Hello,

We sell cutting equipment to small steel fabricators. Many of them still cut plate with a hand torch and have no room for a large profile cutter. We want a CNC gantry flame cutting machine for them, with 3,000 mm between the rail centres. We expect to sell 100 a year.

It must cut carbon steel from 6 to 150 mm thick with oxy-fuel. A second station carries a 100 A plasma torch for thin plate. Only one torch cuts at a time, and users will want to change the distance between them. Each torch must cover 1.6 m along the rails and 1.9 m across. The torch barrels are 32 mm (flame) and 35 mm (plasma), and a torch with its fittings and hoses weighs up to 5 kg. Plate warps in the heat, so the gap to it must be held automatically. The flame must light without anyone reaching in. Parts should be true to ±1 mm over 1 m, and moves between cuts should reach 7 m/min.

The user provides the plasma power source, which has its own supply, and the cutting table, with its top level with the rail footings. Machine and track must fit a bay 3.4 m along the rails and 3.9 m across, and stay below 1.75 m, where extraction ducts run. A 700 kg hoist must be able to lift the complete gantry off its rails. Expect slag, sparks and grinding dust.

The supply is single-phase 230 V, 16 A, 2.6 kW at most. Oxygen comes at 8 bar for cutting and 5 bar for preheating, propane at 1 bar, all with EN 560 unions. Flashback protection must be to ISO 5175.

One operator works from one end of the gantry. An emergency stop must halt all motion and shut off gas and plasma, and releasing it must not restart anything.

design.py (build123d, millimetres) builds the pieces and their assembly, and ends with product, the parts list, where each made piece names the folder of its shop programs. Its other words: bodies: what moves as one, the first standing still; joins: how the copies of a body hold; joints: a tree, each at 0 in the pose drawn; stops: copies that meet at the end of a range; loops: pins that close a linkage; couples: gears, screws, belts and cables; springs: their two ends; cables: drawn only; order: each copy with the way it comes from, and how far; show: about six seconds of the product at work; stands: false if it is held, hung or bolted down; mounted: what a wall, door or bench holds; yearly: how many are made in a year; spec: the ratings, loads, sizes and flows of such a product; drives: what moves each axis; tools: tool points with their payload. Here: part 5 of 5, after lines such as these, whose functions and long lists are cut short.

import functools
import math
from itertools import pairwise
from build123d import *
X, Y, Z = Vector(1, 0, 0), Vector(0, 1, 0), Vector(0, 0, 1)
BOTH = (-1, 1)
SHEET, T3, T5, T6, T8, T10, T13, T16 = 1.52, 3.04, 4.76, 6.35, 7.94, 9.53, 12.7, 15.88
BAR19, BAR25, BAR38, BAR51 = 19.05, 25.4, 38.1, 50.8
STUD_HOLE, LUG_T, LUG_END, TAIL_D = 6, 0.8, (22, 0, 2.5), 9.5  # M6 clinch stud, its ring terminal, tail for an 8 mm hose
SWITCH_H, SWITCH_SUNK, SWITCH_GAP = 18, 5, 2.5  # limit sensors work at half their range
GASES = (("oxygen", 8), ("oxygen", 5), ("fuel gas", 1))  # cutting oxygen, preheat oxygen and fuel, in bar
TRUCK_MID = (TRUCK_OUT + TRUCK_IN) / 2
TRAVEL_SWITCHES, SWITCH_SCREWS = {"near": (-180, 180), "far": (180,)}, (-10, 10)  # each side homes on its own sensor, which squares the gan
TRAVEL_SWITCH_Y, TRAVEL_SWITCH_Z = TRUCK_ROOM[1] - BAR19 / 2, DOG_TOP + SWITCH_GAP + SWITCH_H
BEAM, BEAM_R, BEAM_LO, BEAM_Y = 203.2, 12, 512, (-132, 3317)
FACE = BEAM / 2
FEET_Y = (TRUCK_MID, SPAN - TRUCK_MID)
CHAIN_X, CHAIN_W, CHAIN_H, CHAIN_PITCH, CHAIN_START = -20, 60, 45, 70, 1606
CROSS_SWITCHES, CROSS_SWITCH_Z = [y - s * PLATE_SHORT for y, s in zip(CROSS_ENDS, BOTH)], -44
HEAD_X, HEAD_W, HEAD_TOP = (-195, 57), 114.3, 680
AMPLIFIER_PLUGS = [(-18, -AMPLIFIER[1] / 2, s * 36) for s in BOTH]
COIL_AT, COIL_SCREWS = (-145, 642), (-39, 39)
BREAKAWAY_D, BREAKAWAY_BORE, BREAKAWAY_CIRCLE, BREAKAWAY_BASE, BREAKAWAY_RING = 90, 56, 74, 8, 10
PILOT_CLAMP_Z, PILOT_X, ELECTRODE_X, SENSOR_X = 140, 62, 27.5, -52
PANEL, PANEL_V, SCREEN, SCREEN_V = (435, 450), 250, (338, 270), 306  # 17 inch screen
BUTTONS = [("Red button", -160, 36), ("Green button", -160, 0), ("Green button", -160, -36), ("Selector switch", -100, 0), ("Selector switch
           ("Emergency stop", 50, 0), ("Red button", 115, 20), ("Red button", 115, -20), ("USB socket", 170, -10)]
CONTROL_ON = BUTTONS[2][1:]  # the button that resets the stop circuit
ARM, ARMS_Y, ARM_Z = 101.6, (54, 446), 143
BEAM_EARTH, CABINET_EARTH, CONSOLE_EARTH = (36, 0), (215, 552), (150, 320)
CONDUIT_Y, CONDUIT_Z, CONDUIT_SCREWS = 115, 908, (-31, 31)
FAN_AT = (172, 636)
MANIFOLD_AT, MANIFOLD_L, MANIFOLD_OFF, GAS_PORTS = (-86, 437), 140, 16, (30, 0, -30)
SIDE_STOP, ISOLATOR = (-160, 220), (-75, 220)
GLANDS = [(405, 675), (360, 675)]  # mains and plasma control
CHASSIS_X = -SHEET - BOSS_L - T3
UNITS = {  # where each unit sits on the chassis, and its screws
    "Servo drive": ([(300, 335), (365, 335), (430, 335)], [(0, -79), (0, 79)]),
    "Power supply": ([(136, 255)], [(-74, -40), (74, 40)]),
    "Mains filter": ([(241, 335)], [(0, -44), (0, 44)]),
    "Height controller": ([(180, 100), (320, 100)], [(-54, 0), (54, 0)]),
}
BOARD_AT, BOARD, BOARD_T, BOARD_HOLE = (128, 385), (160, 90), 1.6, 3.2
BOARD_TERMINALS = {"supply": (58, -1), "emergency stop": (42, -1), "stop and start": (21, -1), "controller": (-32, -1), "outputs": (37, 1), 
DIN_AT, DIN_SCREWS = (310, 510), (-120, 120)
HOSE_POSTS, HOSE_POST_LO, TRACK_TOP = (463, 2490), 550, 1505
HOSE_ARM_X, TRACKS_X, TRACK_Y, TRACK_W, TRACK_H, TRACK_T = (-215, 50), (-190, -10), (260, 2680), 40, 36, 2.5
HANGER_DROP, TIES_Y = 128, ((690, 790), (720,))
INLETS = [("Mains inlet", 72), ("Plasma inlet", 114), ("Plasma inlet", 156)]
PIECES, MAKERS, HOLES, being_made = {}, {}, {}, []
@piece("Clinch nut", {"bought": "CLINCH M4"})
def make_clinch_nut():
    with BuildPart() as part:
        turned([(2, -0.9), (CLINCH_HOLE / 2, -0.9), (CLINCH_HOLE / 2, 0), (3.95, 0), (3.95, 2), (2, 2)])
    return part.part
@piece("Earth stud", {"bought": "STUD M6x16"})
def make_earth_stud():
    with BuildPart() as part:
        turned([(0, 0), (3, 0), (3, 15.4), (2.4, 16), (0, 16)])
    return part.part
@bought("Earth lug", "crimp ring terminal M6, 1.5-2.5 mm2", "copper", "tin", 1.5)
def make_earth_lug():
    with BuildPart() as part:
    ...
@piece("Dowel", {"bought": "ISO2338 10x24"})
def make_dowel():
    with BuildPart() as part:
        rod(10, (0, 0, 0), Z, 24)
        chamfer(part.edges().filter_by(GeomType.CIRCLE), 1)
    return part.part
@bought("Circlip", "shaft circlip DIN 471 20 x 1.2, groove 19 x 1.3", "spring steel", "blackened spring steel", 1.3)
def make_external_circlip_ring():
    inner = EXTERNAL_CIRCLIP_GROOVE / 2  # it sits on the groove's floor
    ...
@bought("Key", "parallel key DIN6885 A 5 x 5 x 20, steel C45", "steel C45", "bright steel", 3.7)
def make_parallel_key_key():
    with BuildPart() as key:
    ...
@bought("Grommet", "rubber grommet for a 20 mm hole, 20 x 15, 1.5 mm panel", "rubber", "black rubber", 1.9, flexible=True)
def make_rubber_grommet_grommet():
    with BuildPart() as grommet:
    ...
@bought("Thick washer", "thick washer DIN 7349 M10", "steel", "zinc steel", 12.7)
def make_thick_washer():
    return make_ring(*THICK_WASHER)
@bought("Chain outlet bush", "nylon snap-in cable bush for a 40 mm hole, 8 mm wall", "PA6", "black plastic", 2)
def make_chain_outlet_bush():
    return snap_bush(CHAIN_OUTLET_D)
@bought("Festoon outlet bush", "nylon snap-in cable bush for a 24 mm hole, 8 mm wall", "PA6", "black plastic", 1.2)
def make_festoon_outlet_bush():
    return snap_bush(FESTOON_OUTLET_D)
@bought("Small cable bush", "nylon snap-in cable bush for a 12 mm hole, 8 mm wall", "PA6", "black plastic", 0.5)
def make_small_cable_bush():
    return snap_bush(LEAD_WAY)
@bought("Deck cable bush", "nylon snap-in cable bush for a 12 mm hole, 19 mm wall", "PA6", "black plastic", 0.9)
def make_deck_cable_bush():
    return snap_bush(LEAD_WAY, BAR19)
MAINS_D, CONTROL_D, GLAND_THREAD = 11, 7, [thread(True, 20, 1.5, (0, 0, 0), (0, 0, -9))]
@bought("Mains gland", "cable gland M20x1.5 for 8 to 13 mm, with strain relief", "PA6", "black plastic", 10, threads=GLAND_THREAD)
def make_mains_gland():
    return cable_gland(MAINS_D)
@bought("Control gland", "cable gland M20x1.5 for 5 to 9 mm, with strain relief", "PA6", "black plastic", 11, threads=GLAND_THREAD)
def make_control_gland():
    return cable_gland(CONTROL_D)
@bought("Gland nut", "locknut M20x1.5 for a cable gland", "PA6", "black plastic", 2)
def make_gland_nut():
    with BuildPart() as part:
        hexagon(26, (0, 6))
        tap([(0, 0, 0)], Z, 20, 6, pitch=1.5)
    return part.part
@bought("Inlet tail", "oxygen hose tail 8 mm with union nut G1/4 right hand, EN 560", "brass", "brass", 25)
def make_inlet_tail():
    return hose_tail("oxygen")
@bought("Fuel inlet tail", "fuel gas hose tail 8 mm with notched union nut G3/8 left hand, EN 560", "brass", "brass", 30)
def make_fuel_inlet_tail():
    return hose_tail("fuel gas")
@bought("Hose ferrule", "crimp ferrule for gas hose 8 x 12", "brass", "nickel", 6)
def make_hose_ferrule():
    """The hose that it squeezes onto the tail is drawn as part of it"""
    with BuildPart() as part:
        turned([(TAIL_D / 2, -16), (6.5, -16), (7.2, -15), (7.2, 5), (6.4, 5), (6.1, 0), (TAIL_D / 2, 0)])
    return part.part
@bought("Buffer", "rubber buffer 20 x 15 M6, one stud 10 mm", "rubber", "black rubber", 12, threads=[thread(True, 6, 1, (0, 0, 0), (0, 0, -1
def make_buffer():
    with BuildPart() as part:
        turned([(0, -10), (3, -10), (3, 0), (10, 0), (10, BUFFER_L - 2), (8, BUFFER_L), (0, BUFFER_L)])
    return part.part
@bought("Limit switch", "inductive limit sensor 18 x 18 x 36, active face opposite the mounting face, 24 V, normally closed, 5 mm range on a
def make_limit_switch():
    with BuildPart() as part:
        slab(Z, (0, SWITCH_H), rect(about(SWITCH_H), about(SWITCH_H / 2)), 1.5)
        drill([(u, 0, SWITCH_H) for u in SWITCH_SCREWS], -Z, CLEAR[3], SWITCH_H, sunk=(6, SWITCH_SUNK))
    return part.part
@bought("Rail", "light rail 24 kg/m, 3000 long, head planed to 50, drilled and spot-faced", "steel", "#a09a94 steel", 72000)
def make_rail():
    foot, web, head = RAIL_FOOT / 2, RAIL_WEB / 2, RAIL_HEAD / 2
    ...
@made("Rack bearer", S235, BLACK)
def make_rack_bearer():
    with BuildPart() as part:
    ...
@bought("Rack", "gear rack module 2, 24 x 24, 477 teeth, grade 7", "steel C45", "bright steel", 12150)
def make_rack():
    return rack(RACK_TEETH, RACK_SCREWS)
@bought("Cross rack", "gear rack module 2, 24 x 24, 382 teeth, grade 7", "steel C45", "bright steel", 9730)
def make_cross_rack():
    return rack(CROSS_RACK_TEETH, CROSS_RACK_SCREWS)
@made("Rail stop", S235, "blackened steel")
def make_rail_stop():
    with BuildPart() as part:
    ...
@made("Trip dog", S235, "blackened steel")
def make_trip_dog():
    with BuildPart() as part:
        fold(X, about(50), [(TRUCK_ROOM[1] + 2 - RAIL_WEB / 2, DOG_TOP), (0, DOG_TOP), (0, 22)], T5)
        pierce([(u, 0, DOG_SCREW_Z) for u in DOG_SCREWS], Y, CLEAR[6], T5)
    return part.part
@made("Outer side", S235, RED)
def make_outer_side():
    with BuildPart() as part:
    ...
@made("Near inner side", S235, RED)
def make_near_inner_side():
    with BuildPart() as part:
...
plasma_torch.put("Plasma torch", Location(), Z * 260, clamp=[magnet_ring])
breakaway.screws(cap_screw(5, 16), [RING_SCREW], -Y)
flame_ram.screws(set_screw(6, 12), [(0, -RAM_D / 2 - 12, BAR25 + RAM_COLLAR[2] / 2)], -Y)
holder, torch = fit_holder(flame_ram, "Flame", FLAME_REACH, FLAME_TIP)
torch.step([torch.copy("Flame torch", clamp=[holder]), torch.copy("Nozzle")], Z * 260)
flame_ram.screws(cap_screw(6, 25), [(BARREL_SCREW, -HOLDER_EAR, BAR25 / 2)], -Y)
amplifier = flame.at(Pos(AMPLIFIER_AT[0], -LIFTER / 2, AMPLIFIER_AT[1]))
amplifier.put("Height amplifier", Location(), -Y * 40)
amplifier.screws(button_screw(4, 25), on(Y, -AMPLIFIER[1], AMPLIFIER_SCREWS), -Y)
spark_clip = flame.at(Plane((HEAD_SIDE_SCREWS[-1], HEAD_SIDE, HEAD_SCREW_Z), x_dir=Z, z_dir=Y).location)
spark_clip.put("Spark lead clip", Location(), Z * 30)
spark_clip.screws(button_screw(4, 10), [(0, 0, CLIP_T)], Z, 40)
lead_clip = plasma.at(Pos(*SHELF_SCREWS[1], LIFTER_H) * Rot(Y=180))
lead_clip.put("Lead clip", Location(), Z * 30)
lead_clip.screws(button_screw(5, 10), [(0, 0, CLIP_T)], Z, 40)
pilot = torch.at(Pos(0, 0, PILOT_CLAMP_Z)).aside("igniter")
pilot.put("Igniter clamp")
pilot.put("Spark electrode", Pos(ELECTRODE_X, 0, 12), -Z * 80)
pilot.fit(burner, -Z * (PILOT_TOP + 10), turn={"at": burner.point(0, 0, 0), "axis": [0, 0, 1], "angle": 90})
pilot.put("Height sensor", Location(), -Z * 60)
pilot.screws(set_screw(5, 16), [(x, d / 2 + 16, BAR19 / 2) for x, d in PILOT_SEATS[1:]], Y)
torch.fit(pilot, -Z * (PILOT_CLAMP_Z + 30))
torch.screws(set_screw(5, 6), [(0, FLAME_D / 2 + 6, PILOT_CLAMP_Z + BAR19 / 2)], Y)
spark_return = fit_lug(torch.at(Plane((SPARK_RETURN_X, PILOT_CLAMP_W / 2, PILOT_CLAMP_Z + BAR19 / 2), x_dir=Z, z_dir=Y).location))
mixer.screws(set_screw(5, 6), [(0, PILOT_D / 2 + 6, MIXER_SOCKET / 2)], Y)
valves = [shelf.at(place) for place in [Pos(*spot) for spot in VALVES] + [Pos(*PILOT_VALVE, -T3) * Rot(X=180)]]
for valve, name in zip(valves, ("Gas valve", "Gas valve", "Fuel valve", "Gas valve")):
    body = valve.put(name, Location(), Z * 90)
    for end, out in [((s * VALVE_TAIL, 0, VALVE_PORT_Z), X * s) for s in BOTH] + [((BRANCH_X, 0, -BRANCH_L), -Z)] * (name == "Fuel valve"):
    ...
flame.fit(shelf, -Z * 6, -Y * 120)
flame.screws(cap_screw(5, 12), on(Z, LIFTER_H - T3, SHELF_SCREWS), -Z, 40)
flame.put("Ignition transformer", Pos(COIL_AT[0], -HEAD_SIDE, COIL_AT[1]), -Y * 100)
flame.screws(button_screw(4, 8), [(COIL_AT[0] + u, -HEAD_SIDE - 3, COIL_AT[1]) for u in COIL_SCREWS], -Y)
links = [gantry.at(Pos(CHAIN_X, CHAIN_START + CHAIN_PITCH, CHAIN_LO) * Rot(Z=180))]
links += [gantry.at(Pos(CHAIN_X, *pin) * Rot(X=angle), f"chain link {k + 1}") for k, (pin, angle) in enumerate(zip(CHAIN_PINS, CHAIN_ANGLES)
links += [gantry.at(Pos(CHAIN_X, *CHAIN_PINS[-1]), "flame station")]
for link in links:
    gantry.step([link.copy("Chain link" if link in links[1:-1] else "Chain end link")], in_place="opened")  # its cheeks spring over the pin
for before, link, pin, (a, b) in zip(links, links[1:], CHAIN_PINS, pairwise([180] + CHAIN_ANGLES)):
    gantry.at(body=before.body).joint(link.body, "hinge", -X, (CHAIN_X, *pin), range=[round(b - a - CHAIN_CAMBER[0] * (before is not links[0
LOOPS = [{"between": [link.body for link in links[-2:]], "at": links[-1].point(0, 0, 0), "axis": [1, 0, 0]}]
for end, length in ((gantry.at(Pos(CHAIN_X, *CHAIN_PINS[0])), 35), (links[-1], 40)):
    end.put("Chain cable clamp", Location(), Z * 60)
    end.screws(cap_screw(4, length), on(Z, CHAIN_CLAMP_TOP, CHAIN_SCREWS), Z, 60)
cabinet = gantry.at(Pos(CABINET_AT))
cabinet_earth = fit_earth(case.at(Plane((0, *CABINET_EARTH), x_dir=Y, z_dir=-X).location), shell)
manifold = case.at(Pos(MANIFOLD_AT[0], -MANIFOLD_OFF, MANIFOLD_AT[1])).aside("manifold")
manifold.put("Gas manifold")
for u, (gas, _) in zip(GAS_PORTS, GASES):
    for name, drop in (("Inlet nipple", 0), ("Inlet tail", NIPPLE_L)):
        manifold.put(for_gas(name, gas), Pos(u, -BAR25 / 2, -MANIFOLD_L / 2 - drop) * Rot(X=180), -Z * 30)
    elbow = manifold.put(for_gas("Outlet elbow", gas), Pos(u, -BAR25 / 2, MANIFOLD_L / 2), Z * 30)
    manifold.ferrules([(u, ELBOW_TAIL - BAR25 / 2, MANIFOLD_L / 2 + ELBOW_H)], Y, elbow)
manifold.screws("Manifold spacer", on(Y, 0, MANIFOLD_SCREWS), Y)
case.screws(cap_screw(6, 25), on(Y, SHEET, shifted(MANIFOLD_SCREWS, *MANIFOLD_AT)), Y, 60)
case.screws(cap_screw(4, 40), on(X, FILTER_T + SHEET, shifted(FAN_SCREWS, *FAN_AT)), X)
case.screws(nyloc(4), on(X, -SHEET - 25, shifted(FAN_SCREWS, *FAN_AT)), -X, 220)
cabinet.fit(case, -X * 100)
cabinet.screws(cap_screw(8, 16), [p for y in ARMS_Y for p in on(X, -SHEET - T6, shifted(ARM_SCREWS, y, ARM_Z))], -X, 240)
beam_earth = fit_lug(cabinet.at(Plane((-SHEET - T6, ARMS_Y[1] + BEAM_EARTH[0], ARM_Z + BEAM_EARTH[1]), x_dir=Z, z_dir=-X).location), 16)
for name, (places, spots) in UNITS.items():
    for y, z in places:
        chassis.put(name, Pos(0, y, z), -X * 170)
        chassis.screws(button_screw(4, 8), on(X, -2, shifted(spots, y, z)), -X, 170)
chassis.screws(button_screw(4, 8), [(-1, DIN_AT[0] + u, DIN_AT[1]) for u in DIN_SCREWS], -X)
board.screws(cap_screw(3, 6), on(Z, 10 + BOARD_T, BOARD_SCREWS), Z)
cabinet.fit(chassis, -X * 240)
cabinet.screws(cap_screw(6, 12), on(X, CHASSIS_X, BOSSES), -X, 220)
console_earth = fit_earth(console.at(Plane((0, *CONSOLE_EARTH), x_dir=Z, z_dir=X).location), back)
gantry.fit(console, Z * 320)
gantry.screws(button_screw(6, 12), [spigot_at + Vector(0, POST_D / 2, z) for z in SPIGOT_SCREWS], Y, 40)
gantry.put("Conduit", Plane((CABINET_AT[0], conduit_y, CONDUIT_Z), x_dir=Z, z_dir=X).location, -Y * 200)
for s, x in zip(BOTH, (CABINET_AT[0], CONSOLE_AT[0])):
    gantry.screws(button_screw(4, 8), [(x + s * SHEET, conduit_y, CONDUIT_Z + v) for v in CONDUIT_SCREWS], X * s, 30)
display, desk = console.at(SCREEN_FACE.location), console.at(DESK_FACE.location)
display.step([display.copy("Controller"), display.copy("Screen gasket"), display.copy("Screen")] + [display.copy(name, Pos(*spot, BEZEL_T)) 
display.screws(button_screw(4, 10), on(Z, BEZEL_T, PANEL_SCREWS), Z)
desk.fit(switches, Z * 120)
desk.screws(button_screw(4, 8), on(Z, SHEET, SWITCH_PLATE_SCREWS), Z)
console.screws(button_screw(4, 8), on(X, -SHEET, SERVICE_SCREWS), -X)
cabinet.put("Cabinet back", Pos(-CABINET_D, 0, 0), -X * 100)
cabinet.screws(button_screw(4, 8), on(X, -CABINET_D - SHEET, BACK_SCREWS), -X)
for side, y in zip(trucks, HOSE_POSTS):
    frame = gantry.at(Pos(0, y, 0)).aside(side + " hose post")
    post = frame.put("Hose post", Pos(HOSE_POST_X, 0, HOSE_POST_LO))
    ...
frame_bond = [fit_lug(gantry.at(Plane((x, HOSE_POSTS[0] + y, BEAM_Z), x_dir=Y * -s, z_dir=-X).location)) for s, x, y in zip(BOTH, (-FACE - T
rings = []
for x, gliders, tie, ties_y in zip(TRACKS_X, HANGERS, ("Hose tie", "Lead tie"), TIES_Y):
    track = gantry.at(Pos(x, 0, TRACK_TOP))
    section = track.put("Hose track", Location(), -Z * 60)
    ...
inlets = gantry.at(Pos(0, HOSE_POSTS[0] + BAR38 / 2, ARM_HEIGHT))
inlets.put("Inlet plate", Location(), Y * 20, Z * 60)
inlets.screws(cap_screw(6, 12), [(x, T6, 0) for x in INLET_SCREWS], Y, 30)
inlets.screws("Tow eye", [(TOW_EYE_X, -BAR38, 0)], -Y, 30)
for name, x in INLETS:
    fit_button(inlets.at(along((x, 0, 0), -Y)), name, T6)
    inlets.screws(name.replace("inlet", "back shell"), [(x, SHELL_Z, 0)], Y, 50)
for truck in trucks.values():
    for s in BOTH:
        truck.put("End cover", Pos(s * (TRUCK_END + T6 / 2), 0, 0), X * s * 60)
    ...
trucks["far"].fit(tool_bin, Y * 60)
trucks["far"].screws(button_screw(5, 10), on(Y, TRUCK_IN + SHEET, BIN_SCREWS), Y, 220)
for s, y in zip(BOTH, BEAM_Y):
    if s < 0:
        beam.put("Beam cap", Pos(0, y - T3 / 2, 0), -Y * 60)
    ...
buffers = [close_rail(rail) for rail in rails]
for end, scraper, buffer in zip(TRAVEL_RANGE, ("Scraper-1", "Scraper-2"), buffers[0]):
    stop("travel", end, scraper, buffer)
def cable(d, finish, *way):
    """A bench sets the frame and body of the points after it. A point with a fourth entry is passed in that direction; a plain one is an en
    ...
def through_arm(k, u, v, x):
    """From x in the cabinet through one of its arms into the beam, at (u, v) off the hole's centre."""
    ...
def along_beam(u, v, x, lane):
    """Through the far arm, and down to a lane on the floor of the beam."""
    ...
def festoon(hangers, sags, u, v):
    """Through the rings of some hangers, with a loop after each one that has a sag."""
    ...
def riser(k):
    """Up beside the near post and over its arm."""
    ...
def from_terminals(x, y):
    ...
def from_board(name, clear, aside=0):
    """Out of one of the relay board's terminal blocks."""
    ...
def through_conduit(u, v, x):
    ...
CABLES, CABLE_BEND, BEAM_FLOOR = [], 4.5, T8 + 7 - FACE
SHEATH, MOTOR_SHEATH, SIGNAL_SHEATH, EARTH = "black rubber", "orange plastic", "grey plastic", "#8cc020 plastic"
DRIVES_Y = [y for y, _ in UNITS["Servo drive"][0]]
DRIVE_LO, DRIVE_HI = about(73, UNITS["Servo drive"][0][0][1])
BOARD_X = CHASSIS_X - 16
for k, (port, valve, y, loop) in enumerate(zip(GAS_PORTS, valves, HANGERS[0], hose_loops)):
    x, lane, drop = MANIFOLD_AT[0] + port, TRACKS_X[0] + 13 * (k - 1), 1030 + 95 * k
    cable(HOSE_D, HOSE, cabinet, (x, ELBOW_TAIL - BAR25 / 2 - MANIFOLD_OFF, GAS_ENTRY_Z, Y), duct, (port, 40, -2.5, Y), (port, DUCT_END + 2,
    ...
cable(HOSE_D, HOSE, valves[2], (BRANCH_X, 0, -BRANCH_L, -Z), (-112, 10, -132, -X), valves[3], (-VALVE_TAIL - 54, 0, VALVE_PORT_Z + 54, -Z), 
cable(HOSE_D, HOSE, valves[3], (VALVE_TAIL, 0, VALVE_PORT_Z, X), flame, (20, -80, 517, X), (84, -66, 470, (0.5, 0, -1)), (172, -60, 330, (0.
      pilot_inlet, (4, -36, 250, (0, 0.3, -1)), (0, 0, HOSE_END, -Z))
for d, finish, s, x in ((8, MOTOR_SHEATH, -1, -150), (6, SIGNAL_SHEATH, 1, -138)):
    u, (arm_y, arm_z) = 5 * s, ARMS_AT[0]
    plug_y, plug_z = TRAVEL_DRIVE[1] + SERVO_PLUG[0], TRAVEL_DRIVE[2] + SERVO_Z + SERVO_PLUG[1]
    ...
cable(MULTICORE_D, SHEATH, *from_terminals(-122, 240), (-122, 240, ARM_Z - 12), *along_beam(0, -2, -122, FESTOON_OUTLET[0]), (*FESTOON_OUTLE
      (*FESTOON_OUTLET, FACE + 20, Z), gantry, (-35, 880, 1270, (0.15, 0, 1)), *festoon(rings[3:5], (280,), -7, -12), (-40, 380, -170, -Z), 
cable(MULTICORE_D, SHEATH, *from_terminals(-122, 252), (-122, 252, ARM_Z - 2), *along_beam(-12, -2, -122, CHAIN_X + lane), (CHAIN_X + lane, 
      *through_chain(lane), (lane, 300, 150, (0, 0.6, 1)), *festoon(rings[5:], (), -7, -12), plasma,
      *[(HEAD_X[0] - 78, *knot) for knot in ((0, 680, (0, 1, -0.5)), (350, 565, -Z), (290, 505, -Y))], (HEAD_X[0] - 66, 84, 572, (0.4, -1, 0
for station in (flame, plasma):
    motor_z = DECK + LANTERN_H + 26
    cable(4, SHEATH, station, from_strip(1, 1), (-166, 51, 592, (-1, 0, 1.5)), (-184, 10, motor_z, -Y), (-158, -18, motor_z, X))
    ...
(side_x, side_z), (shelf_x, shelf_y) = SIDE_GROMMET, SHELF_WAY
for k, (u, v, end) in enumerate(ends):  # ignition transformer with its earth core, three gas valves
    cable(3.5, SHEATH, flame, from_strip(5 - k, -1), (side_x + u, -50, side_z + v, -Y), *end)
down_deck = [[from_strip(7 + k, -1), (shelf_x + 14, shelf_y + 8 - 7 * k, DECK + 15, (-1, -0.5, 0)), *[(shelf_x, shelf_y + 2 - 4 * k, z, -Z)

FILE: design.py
cable(3.5, SHEATH, flame, *down_deck[1], (shelf_x, shelf_y - 2, 490), valves[3], (-28, -50, COIL_PLUG[1]), (-28, -8, COIL_PLUG[1]))

# Height sensing: terminals to amplifier, a short coaxial lead to the flame torch's ring, and the lead of the plasma torch's breakaway
cable(3.5, SHEATH, flame, *down_deck[0], (-75, -62, 440, (1, -0.2, -1)), amplifier, (*AMPLIFIER_PLUGS[1][:2], 110, -Z), (*AMPLIFIER_PLUGS[1], -Z))
cable(5, SHEATH, amplifier, (*AMPLIFIER_PLUGS[0], -Z), flame, (-24, -64, 110, -Z), (12, -64, 72, X), (58, -64, 96, X), (88, -50, 56, -Z),
      pilot, (SENSOR_X, -36, 110, -Z), (SENSOR_X, -36, 40), (SENSOR_X, -SENSOR_D / 2, 40))
cable(3.5, SHEATH, plasma, *down_deck[0], (-95, 50, 420, (0.6, 1, -1)), (-48, 89, 225, -Z), (0, 89, 177, X), (50, 89, 225, Z), (83, 45, 274, (57, -80, 0)),
      plasma_torch, (6, 6, PLASMA_H + 109, -Z), (0, 15, PLASMA_H - 20, -Z), (-8, 19, PLASMA_BARREL[1] + 15, -Z), breakaway, (-6, 35, BREAKAWAY_RING, -Z))

# Spark: the high-tension lead and its return go over the head and down its far side, clear of all gas hoses
for d, s, end in ((5, -1, [pilot, (ELECTRODE_X, 40, 120, -Z), (ELECTRODE_X, 40, 58), (ELECTRODE_X, ELECTRODE_D / 2, 58)]),
                  (3, 1, [spark_return, (110, -6, 16, -X), (*LUG_END, -X)])):
    u = s * (4 - d / 2)
    cable(d, SHEATH, flame, (COIL_AT[0] + 32, -82 - u, COIL_AT[1] + 15, X), (u - 78, -62, HEAD_TOP + 3, (0.3, 1, 0.4)), (u - 40, 52, HEAD_TOP + 6, (0.5, 1, 0)), (u + 8, 72, 645, (0.6, 0, -1)),
          spark_clip, *[(x, CLIP_EYE[0] + u, CLIP_EYE[1], -X) for x in (8, -8)], flame, (-30, 74 + u, 215, -Z), (8, 74 + u, 175, X), (58, 74 + u, 200, X), (96, 74 + u, 160, -Z),
          torch, (ELECTRODE_X + 2 + u, 42 + u, 350, -Z), *end)

# Limit sensors of both axes
for k, (y, hole) in enumerate(zip(CROSS_SWITCHES, SWITCH_INLETS)):
    cable(4, SIGNAL_SHEATH, *from_terminals(-110, 230 - 5 * k), (-110, 230 - 5 * k, ARM_Z + 5 * k), *through_arm(1, 13, 5 * k, -110),
          (50 - 6 * k, ARMS_AT[1][0] + 13, ARMS_AT[1][1] + 5 * k), *[(44, 570, BEAM_FLOOR), (44, hole - 150, BEAM_FLOOR)] * k, (50, hole, CROSS_SWITCH_Z), (FACE + 10, hole, CROSS_SWITCH_Z),
          (FACE + 10, y + math.copysign(18, hole - y), CROSS_SWITCH_Z))
for side, spots in TRAVEL_SWITCHES.items():
    for x in spots:
        s, (arm_y, arm_z), z = math.copysign(1, x), ARMS_AT[0], TRAVEL_SWITCH_Z - SWITCH_H / 2
        if side == "near":
            start = [*from_terminals(-110, 207 + 2 * s), (-110, 207 + 2 * s, ARM_Z - 3 * s), *through_arm(0, 9, -3 * s, -110), (-70, arm_y + 9, arm_z - 3 * s), (13 * s, FEET_Y[0] + 7, arm_z - 3 * s)]
        else:
            start = [*from_terminals(-104, 269), (-104, 269, ARM_Z - 9), *along_beam(13, -9, -104, 36), (-13, FEET_Y[1] - 160, BEAM_FLOOR + 9), (-13, FEET_Y[1] - 80, -55), (-13, FEET_Y[1] - 7, -55)]
        cable(4, SIGNAL_SHEATH, *start, trucks[side], (s * 13, TRUCK_MID + 7, 440), (s * 28, -15, 390), (s * 28, -15, 230),
              (x - s * 45, TRAVEL_SWITCH_Y, 170), (x - s * 45, TRAVEL_SWITCH_Y, z), (x - s * SWITCH_H, TRAVEL_SWITCH_Y, z))

# From the inlets on the hose arm: mains to the isolator, plasma start and arc voltage, plasma torch lead
ISOLATOR_TOP = ISOLATOR[1] + ISOLATOR_W / 2
starts = [(MAINS_D, [cabinet, (ISOLATOR[0] - 10, 35, ISOLATOR_TOP), (ISOLATOR[0] - 10, 35, 310), (-180, 35, 400), (-180, 35, GLANDS[0][1]), (-180, *GLANDS[0])]),
          (CONTROL_D, [*from_terminals(-148, 280), (-148, 280, GLANDS[1][1]), (-148, *GLANDS[1])])]
for k, ((d, start), gland, (_, x)) in enumerate(zip(starts, GLANDS, INLETS)):
    cable(d, "#a82a30 rubber", *start, (30, *gland, X), *riser(4 - k), inlets, (-30, 124 + 12 * k, 14, X), (x, 124 + 12 * k, 0), (x, 42, 0))
cable(12, SHEATH, inlets, (INLETS[2][1], 42, 0), (INLETS[2][1], 150, 0), (TRACKS_X[1], 150, -8), gantry, (TRACKS_X[1], TIES_Y[1][0], TRACK_TOP + 7, Y),
      (TRACKS_X[1] - 30, 810, TRACK_TOP + 7, (-0.2, 1, 0)), (TRACKS_X[1] - 34, 878, 1440, (0, 0.3, -1)), *festoon(rings[3:], (270, 290), 6, -12),
      plasma, (HEAD_X[0] - 58, -10, 610, (0, 0.4, -1)), lead_clip, (30, *CLIP_EYE, -X), (-8, *CLIP_EYE, -X), plasma, (-72, 70, 470, (0.6, 0.3, -1)), (-48, 80, 225, -Z), (0, 80, 177, X), (48, 80, 225, Z),
      (76.5, 40, 274, (57, -80, 0)), plasma_torch, (0, 0, PLASMA_H + 109, -Z), (0, 0, PLASMA_H, -Z))

# In the cabinet: isolator to breaker, breaker to filter, filter to power supply and contactor, contactor to the drives
cable(7, SHEATH, cabinet, (ISOLATOR[0] + 10, 35, ISOLATOR_TOP), (ISOLATOR[0] + 10, 35, 380), (-162, 52, 470), (-162, 52, 584), (-162, 400, 584), (-66, 400, 584), (-66, 400, DIN_AT[1] + 41))
cable(7, SHEATH, cabinet, (-45, 400, DIN_AT[1] - 41), (-45, 400, 436), (-45, 250, 436), (-45, 250, 373))
cable(6, SHEATH, cabinet, (-45, 236, 297), (-45, 236, 262), (-45, 204, 262))
cable(7, SHEATH, cabinet, (CHASSIS_X - 40, 258, 312), (-96, 263, 312), (-96, 263, 530, Z), (-88, 305, 573, Y), (-80, 340, DIN_AT[1] + 39, -Z))
for k, y in enumerate(DRIVES_Y):
    cable(6, SHEATH, cabinet, (-80, 326 + 14 * k, DIN_AT[1] - 39), (-80, 326 + 14 * k, 445), (-140, y - 10, 434), (-140, y - 10, DRIVE_HI))
    u, v = 7 * (k - 1), 8
    cable(5, SIGNAL_SHEATH, cabinet, (CHASSIS_X - 150, y + 6, 345), (-198, y + 6, 345), (-198, y + 6, 450 + 7 * k), *through_conduit(u, v, -198), display, (-130 + 40 * k, 290, -55, Z))

# Earth: the mains cable's core to the terminal row; from there to filter, power supply, drives, cabinet, beam and console; from the beam to the hose frame
cable(3, EARTH, cabinet, *[(x, GLANDS[0][0], GLANDS[0][1] - 7) for x in (-9, -26)], (-26, GLANDS[0][0], 640), (-26, 296, 572), (-44, 296, 552), (-44, 296, DIN_AT[1] + 26))
cable(3, EARTH, *from_terminals(-86, 294), (-86, 241, 420), (-86, 241, 360), (CHASSIS_X - 40, 241, 360))
cable(3, EARTH, *from_terminals(-90, 288), (-90, 190, 420), (-90, 190, 292), (CHASSIS_X - 50, 190, 292))
for k, y in enumerate(DRIVES_Y):
    cable(3, EARTH, cabinet, (-42, 296 - 6 * k, DIN_AT[1] - 26), (-42, 296 - 6 * k, 464 - 4 * k), (-110, y, 444 - 4 * k), (-110, y, DRIVE_HI))
from_lug = [LUG_END, (LUG_END[0] + 20, *LUG_END[1:])]
cable(3, EARTH, cabinet_earth, *from_lug, cabinet, (-44, 258, CABINET_EARTH[1]), (-44, 258, DIN_AT[1] + 26))
cable(3, EARTH, beam_earth, LUG_END, (418, *LUG_END[1:]), cabinet, (-14, 290, 561), (-44, 284, 561), (-44, 284, DIN_AT[1] + 26))
cable(3, EARTH, *from_terminals(-92, 203), *through_conduit(0, -13, -92)[:-1], (40, CONDUIT_Y, 370), (40, CONSOLE_EARTH[0], 370), console_earth, *reversed(from_lug))
cable(3, EARTH, frame_bond[0], (*LUG_END, X), frame_bond[1], (*LUG_END, -X))

# 24 V: power supply to board; board to terminals, contactor coil and controller; terminals to controller; fan, height controllers and buttons
cable(5, "red plastic", *from_board("supply", 0)[:2], (BOARD_X, BOARD_AT[0] - BOARD_TERMINALS["supply"][0], 304))
cable(6, SIGNAL_SHEATH, *from_board("outputs", 28), (BOARD_X - 16, 212, 455), (BOARD_X - 16, 212, DIN_AT[1] - 26))
cable(5, "red plastic", *from_board("lifts and fan", 26), (BOARD_X, 220, 458), (BOARD_X, 220, DIN_AT[1] - 26))
cable(4, SIGNAL_SHEATH, *from_board("contactor", 19), (BOARD_X, 330, 448), (BOARD_X, 330, DIN_AT[1] - 39))
cable(6, SIGNAL_SHEATH, *from_board("controller", 29), (-98, 160, 312), *through_conduit(5, -6, -98), display, (-100, 200, -55, Z))
cable(6, SIGNAL_SHEATH, *from_terminals(-126, 214), *through_conduit(11, 1, -126), display, (-60, 200, -55, Z))
cable(5, "yellow plastic", *from_board("emergency stop", 26), (-88, 86, 315), *through_conduit(-6, -6, -88), (130, 200, 240, (0.3, 0.5, -1)), desk, (58, 110, -40, -Y), (50, 9, -32, -Y))
cable(4, "yellow plastic", *from_terminals(-98, 220), (-98, 220, ARM_Z + 18.5), *along_beam(4, 18.5, -98, -50),
      (-50, BEAM_Y[1] - 180, BEAM_FLOOR), (0, BEAM_Y[1] - 90, 0), (0, BEAM_Y[1] + T3 - 42, 0))  # to the far end's emergency stop
cable(3, SHEATH, cabinet, (-30, 230, DIN_AT[1] + 26), (-30, 230, 580), (-16, 230, FAN_AT[1]), (-16, FAN_AT[0] + 40, FAN_AT[1]))
for k, (y, z) in enumerate(UNITS["Height controller"][0]):
    for s in BOTH:
        lane = 217 + 28 * k + 3 * s
        cable(5, SIGNAL_SHEATH, cabinet, (CHASSIS_X - 67, y + 22 * s, z), (-168, y + 22 * s, z), (-168, lane, 215), (-168, lane, DIN_AT[1] + 9), (CHASSIS_X - 48, lane, DIN_AT[1] + 9))
cable(3, SIGNAL_SHEATH, *from_board("stop and start", 18, -5), (-104, 102, 323), (-104, 90, SIDE_STOP[1]), *[(SIDE_STOP[0], y, SIDE_STOP[1]) for y in (62, 42)])
cable(3, SIGNAL_SHEATH, *from_board("stop and start", 18, 5), (-110, 112, 323), *through_conduit(-13, 0, -110), (130, 90, 240, (0.3, -0.1, -1)),
      desk, (CONTROL_ON[0], 100, -76, -Y), (*CONTROL_ON, -76), (*CONTROL_ON, SHEET - 42))
for name, u, v in BUTTONS:  # the emergency stop's second contact is among them
    if (u, v) != CONTROL_ON:
        cable(3, SIGNAL_SHEATH, desk, (u, v, SHEET - 42), (u, v, -62), (u + v / 6, 100, -62), display, (u + v / 6, 0, -28), (u + v / 6, PANEL_V - 200, -28))


def round_cut(k, side):
    headings, pins = chain_shape(CHAIN_LYING - k)
    turns = [(a - b) - (a0 - b0) for (a, b), (a0, b0) in zip(pairwise([180] + headings), pairwise([180] + CHAIN_ANGLES))]
    move = {"cross": round(pins[-1][0] - CHAIN_PINS[-1][0], 3), "travel": round(2 * CHAIN_PITCH * (3 + side * math.sqrt(9 - k * k)))}
    return {"move": move | {link.body: round(turn, 3) for link, turn in zip(links[1:], turns[:-len(CHAIN_CAMBER)])}, "seconds": 0.32, "steady": True}

def copies(name):
    return [place * MAKERS[name]() for place in PLACES[name]]


if __name__ == "__main__":
    assembly = Compound(children=[
        *copies("Rail"),  # Rail
        *copies("Rack bearer"),  # Rack bearer
        *copies("Cap screw M8x25"),  # Cap screw M8x25
        *copies("Rack"),  # Rack
        *copies("Cap screw M6x25"),  # Cap screw M6x25
        *copies("Carriage top"),  # Carriage top
        *copies("Outer side"),  # Outer side
        *copies("Bulkhead"),  # Bulkhead
        *copies("End frame"),  # End frame
        *copies("Travel drive base"),  # Travel drive base
        *copies("Spring lug"),  # Spring lug
        *copies("Near inner side"),  # Near inner side
        *copies("Pedestal slope"),  # Pedestal slope
        *copies("Pedestal outer side"),  # Pedestal outer side
        *copies("Pedestal inner side"),  # Pedestal inner side
        *copies("Pedestal cap"),  # Pedestal cap
        *copies("Console post"),  # Console post
        *copies("Dowel"),  # Dowel
        *copies("Fork back"),  # Fork back
        *copies("Fork cheek"),  # Fork cheek
        *copies("Roller bar"),  # Roller bar
        *copies("Plain bush"),  # Plain bush
        *copies("Bearing NATR10 inner ring"),  # Bearing NATR10 inner ring
        *copies("Bearing NATR10 outer ring"),  # Bearing NATR10 outer ring
        *copies("Button screw M10x65"),  # Button screw M10x65
        *copies("Thick washer"),  # Thick washer
        *copies("Self-locking nut M10"),  # Self-locking nut M10
        *copies("Eccentric bush"),  # Eccentric bush
        *copies("Wheel"),  # Wheel
        *copies("Wheel sleeve"),  # Wheel sleeve
        *copies("Bearing 6204 inner ring"),  # Bearing 6204 inner ring
        *copies("Bearing 6204 outer ring"),  # Bearing 6204 outer ring
        *copies("Wheel spacer"),  # Wheel spacer
        *copies("Axle"),  # Axle
        *copies("Circlip"),  # Circlip
        *copies("Set screw M6x12"),  # Set screw M6x12
        *copies("Cap screw M10x30"),  # Cap screw M10x30
        *copies("Pinion guard"),  # Pinion guard
        *copies("Button screw M5x10"),  # Button screw M5x10
        *copies("Sensor block"),  # Sensor block
        *copies("Limit switch"),  # Limit switch
        *copies("Cap screw M3x20"),  # Cap screw M3x20
        *copies("Button screw M5x20"),  # Button screw M5x20
        *copies("Swing plate"),  # Swing plate
        *copies("Gearbox"),  # Gearbox
        *copies("Gearbox shaft"),  # Gearbox shaft
        *copies("Gearbox sun"),  # Gearbox sun
        *copies("Cap screw M6x16"),  # Cap screw M6x16
        *copies("Key"),  # Key
        *copies("Pinion"),  # Pinion
        *copies("End washer"),  # End washer
        *copies("Servo motor"),  # Servo motor
        *copies("Servo rotor"),  # Servo rotor
        *copies("Cap screw M5x16"),  # Cap screw M5x16
        *copies("Pivot pin"),  # Pivot pin
        *copies("Spring pin"),  # Spring pin
        *copies("Mesh spring"),  # Mesh spring
        *copies("Nut M6"),  # Nut M6
        *copies("Hexagon bolt M6x55"),  # Hexagon bolt M6x55
        *copies("Trip dog"),  # Trip dog
        *copies("Cap screw M6x12"),  # Cap screw M6x12
        *copies("Far inner side"),  # Far inner side
        *copies("Beam"),  # Beam
        *copies("Beam foot"),  # Beam foot
        *copies("Guide pad"),  # Guide pad
        *copies("Lifting boss"),  # Lifting boss
        *copies("Lifting eye"),  # Lifting eye
        *copies("Cabinet arm"),  # Cabinet arm
        *copies("Arm plate"),  # Arm plate
        *copies("Guide rail"),  # Guide rail
        *copies("Small cable bush"),  # Small cable bush
        *copies("Chain outlet bush"),  # Chain outlet bush
        *copies("Festoon outlet bush"),  # Festoon outlet bush
        *copies("Cross rack"),  # Cross rack
        *copies("Chain runway"),  # Chain runway
        *copies("Master plate"),  # Master plate
        *copies("Guide block"),  # Guide block
        *copies("Switch dog"),  # Switch dog
        *copies("Cap screw M6x20"),  # Cap screw M6x20
        *copies("Lifter spacer"),  # Lifter spacer
        *copies("Lifter housing"),  # Lifter housing
        *copies("Nut plate"),  # Nut plate
        *copies("Button screw M5x12"),  # Button screw M5x12
        *copies("Hexagon bolt M8x55"),  # Hexagon bolt M8x55
        *copies("Slave plate"),  # Slave plate
        *copies("Cap screw M12x25"),  # Cap screw M12x25
        *copies("Jack block"),  # Jack block
        *copies("Fixed fork"),  # Fixed fork
        *copies("Washer M8"),  # Washer M8
        *copies("Cap screw M8x16"),  # Cap screw M8x16
        *copies("Band pulley"),  # Band pulley
        *copies("Bearing 6000 inner ring"),  # Bearing 6000 inner ring
        *copies("Bearing 6000 outer ring"),  # Bearing 6000 outer ring
        *copies("Pulley sleeve"),  # Pulley sleeve
        *copies("Cap screw M10x90"),  # Cap screw M10x90
        *copies("Tension fork"),  # Tension fork
        *copies("Hexagon bolt M6x50"),  # Hexagon bolt M6x50
        *copies("Band"),  # Band
        *copies("Band jaw"),  # Band jaw
        *copies("Cap screw M6x40"),  # Cap screw M6x40
        *copies("Cross stop"),  # Cross stop
        *copies("Buffer"),  # Buffer
        *copies("Lifter deck"),  # Lifter deck
        *copies("Guide rod"),  # Guide rod
        *copies("Stop collar"),  # Stop collar
        *copies("Set screw M6x8"),  # Set screw M6x8
        *copies("Deck cable bush"),  # Deck cable bush
        *copies("Head terminals"),  # Head terminals
        *copies("Cap screw M3x16"),  # Cap screw M3x16
        *copies("Earth lug"),  # Earth lug
        *copies("Cap screw M6x10"),  # Cap screw M6x10
        *copies("Switch strip"),  # Switch strip
        *copies("Cap screw M4x10"),  # Cap screw M4x10
        *copies("Bearing 608 inner ring"),  # Bearing 608 inner ring
        *copies("Bearing 608 outer ring"),  # Bearing 608 outer ring
        *copies("Slider"),  # Slider
        *copies("Ball bush"),  # Ball bush
        *copies("Flame ram"),  # Flame ram
        *copies("Ball nut"),  # Ball nut
        *copies("Ball screw"),  # Ball screw
        *copies("Cap screw M4x16"),  # Cap screw M4x16
        *copies("Lock nut"),  # Lock nut
        *copies("Deck cleat"),  # Deck cleat
        *copies("Button screw M5x16"),  # Button screw M5x16
        *copies("Cap screw M5x30"),  # Cap screw M5x30
        *copies("Coupling"),  # Coupling
        *copies("Lift motor"),  # Lift motor
        *copies("Lift motor shaft"),  # Lift motor shaft
        *copies("Coupling hub"),  # Coupling hub
        *copies("Motor lantern"),  # Motor lantern
        *copies("Cap screw M5x45"),  # Cap screw M5x45
        *copies("Cap screw M5x70"),  # Cap screw M5x70
        *copies("Head hood"),  # Head hood
        *copies("Clinch nut"),  # Clinch nut
        *copies("Valve side"),  # Valve side
        *copies("Head side"),  # Head side
        *copies("Grommet"),  # Grommet
        *copies("Head front"),  # Head front
        *copies("Button screw M4x8"),  # Button screw M4x8
        *copies("Lifter foot"),  # Lifter foot
        *copies("Wiper"),  # Wiper
        *copies("Plasma ram"),  # Plasma ram
        *copies("Cross drive base"),  # Cross drive base
        *copies("Cap screw M8x20"),  # Cap screw M8x20
        *copies("Plasma holder"),  # Plasma holder
        *copies("Breakaway base"),  # Breakaway base
        *copies("Breakaway ring"),  # Breakaway ring
        *copies("Breakaway magnet"),  # Breakaway magnet
        *copies("Breakaway sensor"),  # Breakaway sensor
        *copies("Cap screw M5x25"),  # Cap screw M5x25
        *copies("Plasma torch"),  # Plasma torch
        *copies("Ram collar"),  # Ram collar
        *copies("Flame holder"),  # Flame holder
        *copies("Flame torch"),  # Flame torch
        *copies("Nozzle"),  # Nozzle
        *copies("Flashback arrestor"),  # Flashback arrestor
        *copies("Inlet tail"),  # Inlet tail
        *copies("Hose ferrule"),  # Hose ferrule
        *copies("Fuel flashback arrestor"),  # Fuel flashback arrestor
        *copies("Fuel inlet tail"),  # Fuel inlet tail
        *copies("Height amplifier"),  # Height amplifier
        *copies("Button screw M4x25"),  # Button screw M4x25
        *copies("Spark lead clip"),  # Spark lead clip
        *copies("Button screw M4x10"),  # Button screw M4x10
        *copies("Lead clip"),  # Lead clip
        *copies("Igniter clamp"),  # Igniter clamp
        *copies("Spark electrode"),  # Spark electrode
        *copies("Igniter tube"),  # Igniter tube
        *copies("Flame cup"),  # Flame cup
        *copies("Height sensor"),  # Height sensor
        *copies("Set screw M5x16"),  # Set screw M5x16
        *copies("Set screw M5x6"),  # Set screw M5x6
        *copies("Pilot mixer"),  # Pilot mixer
        *copies("Needle valve"),  # Needle valve
        *copies("Pilot jet"),  # Pilot jet
        *copies("Valve shelf"),  # Valve shelf
        *copies("Gas valve"),  # Gas valve
        *copies("Valve coil"),  # Valve coil
        *copies("Fuel valve"),  # Fuel valve
        *copies("Cap screw M5x12"),  # Cap screw M5x12
        *copies("Ignition transformer"),  # Ignition transformer
        *copies("Chain end link"),  # Chain end link
        *copies("Chain link"),  # Chain link
        *copies("Chain cable clamp"),  # Chain cable clamp
        *copies("Cap screw M4x35"),  # Cap screw M4x35
        *copies("Cap screw M4x40"),  # Cap screw M4x40
        *copies("Cabinet shell"),  # Cabinet shell
        *copies("Cabinet doubler"),  # Cabinet doubler
        *copies("Earth stud"),  # Earth stud
        *copies("Self-locking nut M6"),  # Self-locking nut M6
        *copies("Chassis boss"),  # Chassis boss
        *copies("Cabinet lid"),  # Cabinet lid
        *copies("Gas duct"),  # Gas duct
        *copies("Grommet strip"),  # Grommet strip
        *copies("Mains gland"),  # Mains gland
        *copies("Control gland"),  # Control gland
        *copies("Gland nut"),  # Gland nut
        *copies("Gas manifold"),  # Gas manifold
        *copies("Inlet nipple"),  # Inlet nipple
        *copies("Outlet elbow"),  # Outlet elbow
        *copies("Fuel inlet nipple"),  # Fuel inlet nipple
        *copies("Fuel outlet elbow"),  # Fuel outlet elbow
        *copies("Manifold spacer"),  # Manifold spacer
        *copies("Fan"),  # Fan
        *copies("Fan filter"),  # Fan filter
        *copies("Fan guard"),  # Fan guard
        *copies("Self-locking nut M4"),  # Self-locking nut M4
        *copies("Chassis"),  # Chassis
        *copies("Servo drive"),  # Servo drive
        *copies("Power supply"),  # Power supply
        *copies("Mains filter"),  # Mains filter
        *copies("Height controller"),  # Height controller
        *copies("DIN rail"),  # DIN rail
        *copies("Terminal row"),  # Terminal row
        *copies("Contactor"),  # Contactor
        *copies("Breaker"),  # Breaker
        *copies("Board spacer"),  # Board spacer
        *copies("Relay board"),  # Relay board
        *copies("Cap screw M3x6"),  # Cap screw M3x6
        *copies("Red button"),  # Red button
        *copies("Panel nut"),  # Panel nut
        *copies("Isolator knob"),  # Isolator knob
        *copies("Mains isolator"),  # Mains isolator
        *copies("Console front"),  # Console front
        *copies("Console back"),  # Console back
        *copies("Console floor"),  # Console floor
        *copies("Console spigot"),  # Console spigot
        *copies("Console side"),  # Console side
        *copies("Button screw M6x12"),  # Button screw M6x12
        *copies("Conduit"),  # Conduit
        *copies("Controller"),  # Controller
        *copies("Screen gasket"),  # Screen gasket
        *copies("Screen"),  # Screen
        *copies("Keypad key"),  # Keypad key
        *copies("Green key"),  # Green key
        *copies("Red key"),  # Red key
        *copies("Switch plate"),  # Switch plate
        *copies("Green button"),  # Green button
        *copies("Selector switch"),  # Selector switch
        *copies("Emergency stop"),  # Emergency stop
        *copies("USB socket"),  # USB socket
        *copies("Console hatch"),  # Console hatch
        *copies("Cabinet back"),  # Cabinet back
        *copies("Hose post"),  # Hose post
        *copies("Post foot"),  # Post foot
        *copies("Hose arm"),  # Hose arm
        *copies("Hose track"),  # Hose track
        *copies("Button screw M6x10"),  # Button screw M6x10
        *copies("Hanger wheels"),  # Hanger wheels
        *copies("Hose hanger"),  # Hose hanger
        *copies("Track stop"),  # Track stop
        *copies("Cap screw M6x50"),  # Cap screw M6x50
        *copies("Hose tie"),  # Hose tie
        *copies("Lead tie"),  # Lead tie
        *copies("Inlet plate"),  # Inlet plate
        *copies("Tow eye"),  # Tow eye
        *copies("Mains inlet"),  # Mains inlet
        *copies("Mains back shell"),  # Mains back shell
        *copies("Plasma inlet"),  # Plasma inlet
        *copies("Plasma back shell"),  # Plasma back shell
        *copies("End cover"),  # End cover
        *copies("Scraper"),  # Scraper
        *copies("Drive cover"),  # Drive cover
        *copies("Pedestal hatch"),  # Pedestal hatch
        *copies("Tool bin"),  # Tool bin
        *copies("Bin floor"),  # Bin floor
        *copies("Beam cap"),  # Beam cap
        *copies("Far beam cap"),  # Far beam cap
        *copies("Rail stop"),  # Rail stop
    ])

product = {
    "name": "CNC gantry flame cutter",
    "yearly": 100,
    "pieces": {name: PIECES[name] for name in PLACES},
    "bodies": BODIES,
    "joins": JOINS,
    "joints": JOINTS,
    "stops": STOPS,
    "couples": COUPLES,
    "springs": SPRINGS,
    "loops": LOOPS,
    "drives": DRIVES,
    "tools": TOOLS,
    # 230 V AC, 16 A: mains inlet, isolator, breaker, filter; from there to the power supply, and through the contactor to three servo drives (4 A each). Each motor is earthed by its power cable, each head by its multicore.
    # 24 V DC, 10 A: power supply, fuse F1 on the relay board; controller 1.7 A, two height controllers 2 A each. Behind F2, 3.15 A: valves 1 A, ignition 0.4 A, relays, contactor and fan 0.4 A.
    # Near, far and cross servo: one drive each, an orange 4 x 1 mm2 power cable and a grey encoder cable through the beam; the cross pair runs on through the drag chain.
    # Lift motors and their limit sensors: one height controller each, by the station's multicore (flame: front track; plasma: drag chain and the last hanger). The worm gears hold the lifts.
    # Gas valves, pilot valve and ignition: 24 V from relays on the board. Plasma start: a potential-free contact.
    # Height: the flame torch's ring feeds the amplifier on its lifter, which sends 0-10 V. The plasma torch finds the plate by its breakaway's sensors and then follows the arc voltage; in a cut they stop the machine.
    # Travel sensors of both sides and cross limit sensors: grey leads to the terminal row, then the controller's inputs by the conduit, which also carries the three pulse cables.
    # Emergency stops on desk and far beam end: one contact of each, on the yellow leads (the far one's by the terminal row) and in series with the cabinet's stop button, feeds the contactor coil and all relays, so it cuts servos, lifts, gas and plasma until the desk's front green button is pressed.
    # The far one's second contact is free. The desk's second contact and the board's SAFE line go to the controller, which ends the program, disables the drives and drops all outputs: a reset starts nothing. Fan: terminal row.
    "cables": CABLES,
    "order": ORDER,
    "show": [
        {"move": {"flame lift": 80, "plasma lift": 40, "travel": -300}, "seconds": 0.8},
        {"move": {"flame lift": -45, "travel": 0}, "seconds": 0.8},
        *[round_cut(k, side) for side, steps in ((-1, range(1, 4)), (1, range(2, -4, -1)), (-1, range(-2, 1))) for k in steps],
        {"move": {"flame lift": 80, "plasma lift": -100}, "seconds": 0.8},
    ],
    "stands": False,
    "mounted": ["Rail-1", "Rail-2"],
    "spec": {
        "grams": 770000,  # an estimate: 560 kg that move, and 210 kg of track
        "volts": 230,
        "watts": 2600,
        "flows": [{"of": gas, "bar": bar, "bore": 5, "in": manifold.point(u, -BAR25 / 2, -MANIFOLD_L / 2 - 48), "out": manifold.point(u, ELBOW_TAIL - BAR25 / 2 - 3, MANIFOLD_L / 2 + ELBOW_H)}
                  for u, (gas, bar) in zip(GAS_PORTS, GASES)],
    },
}
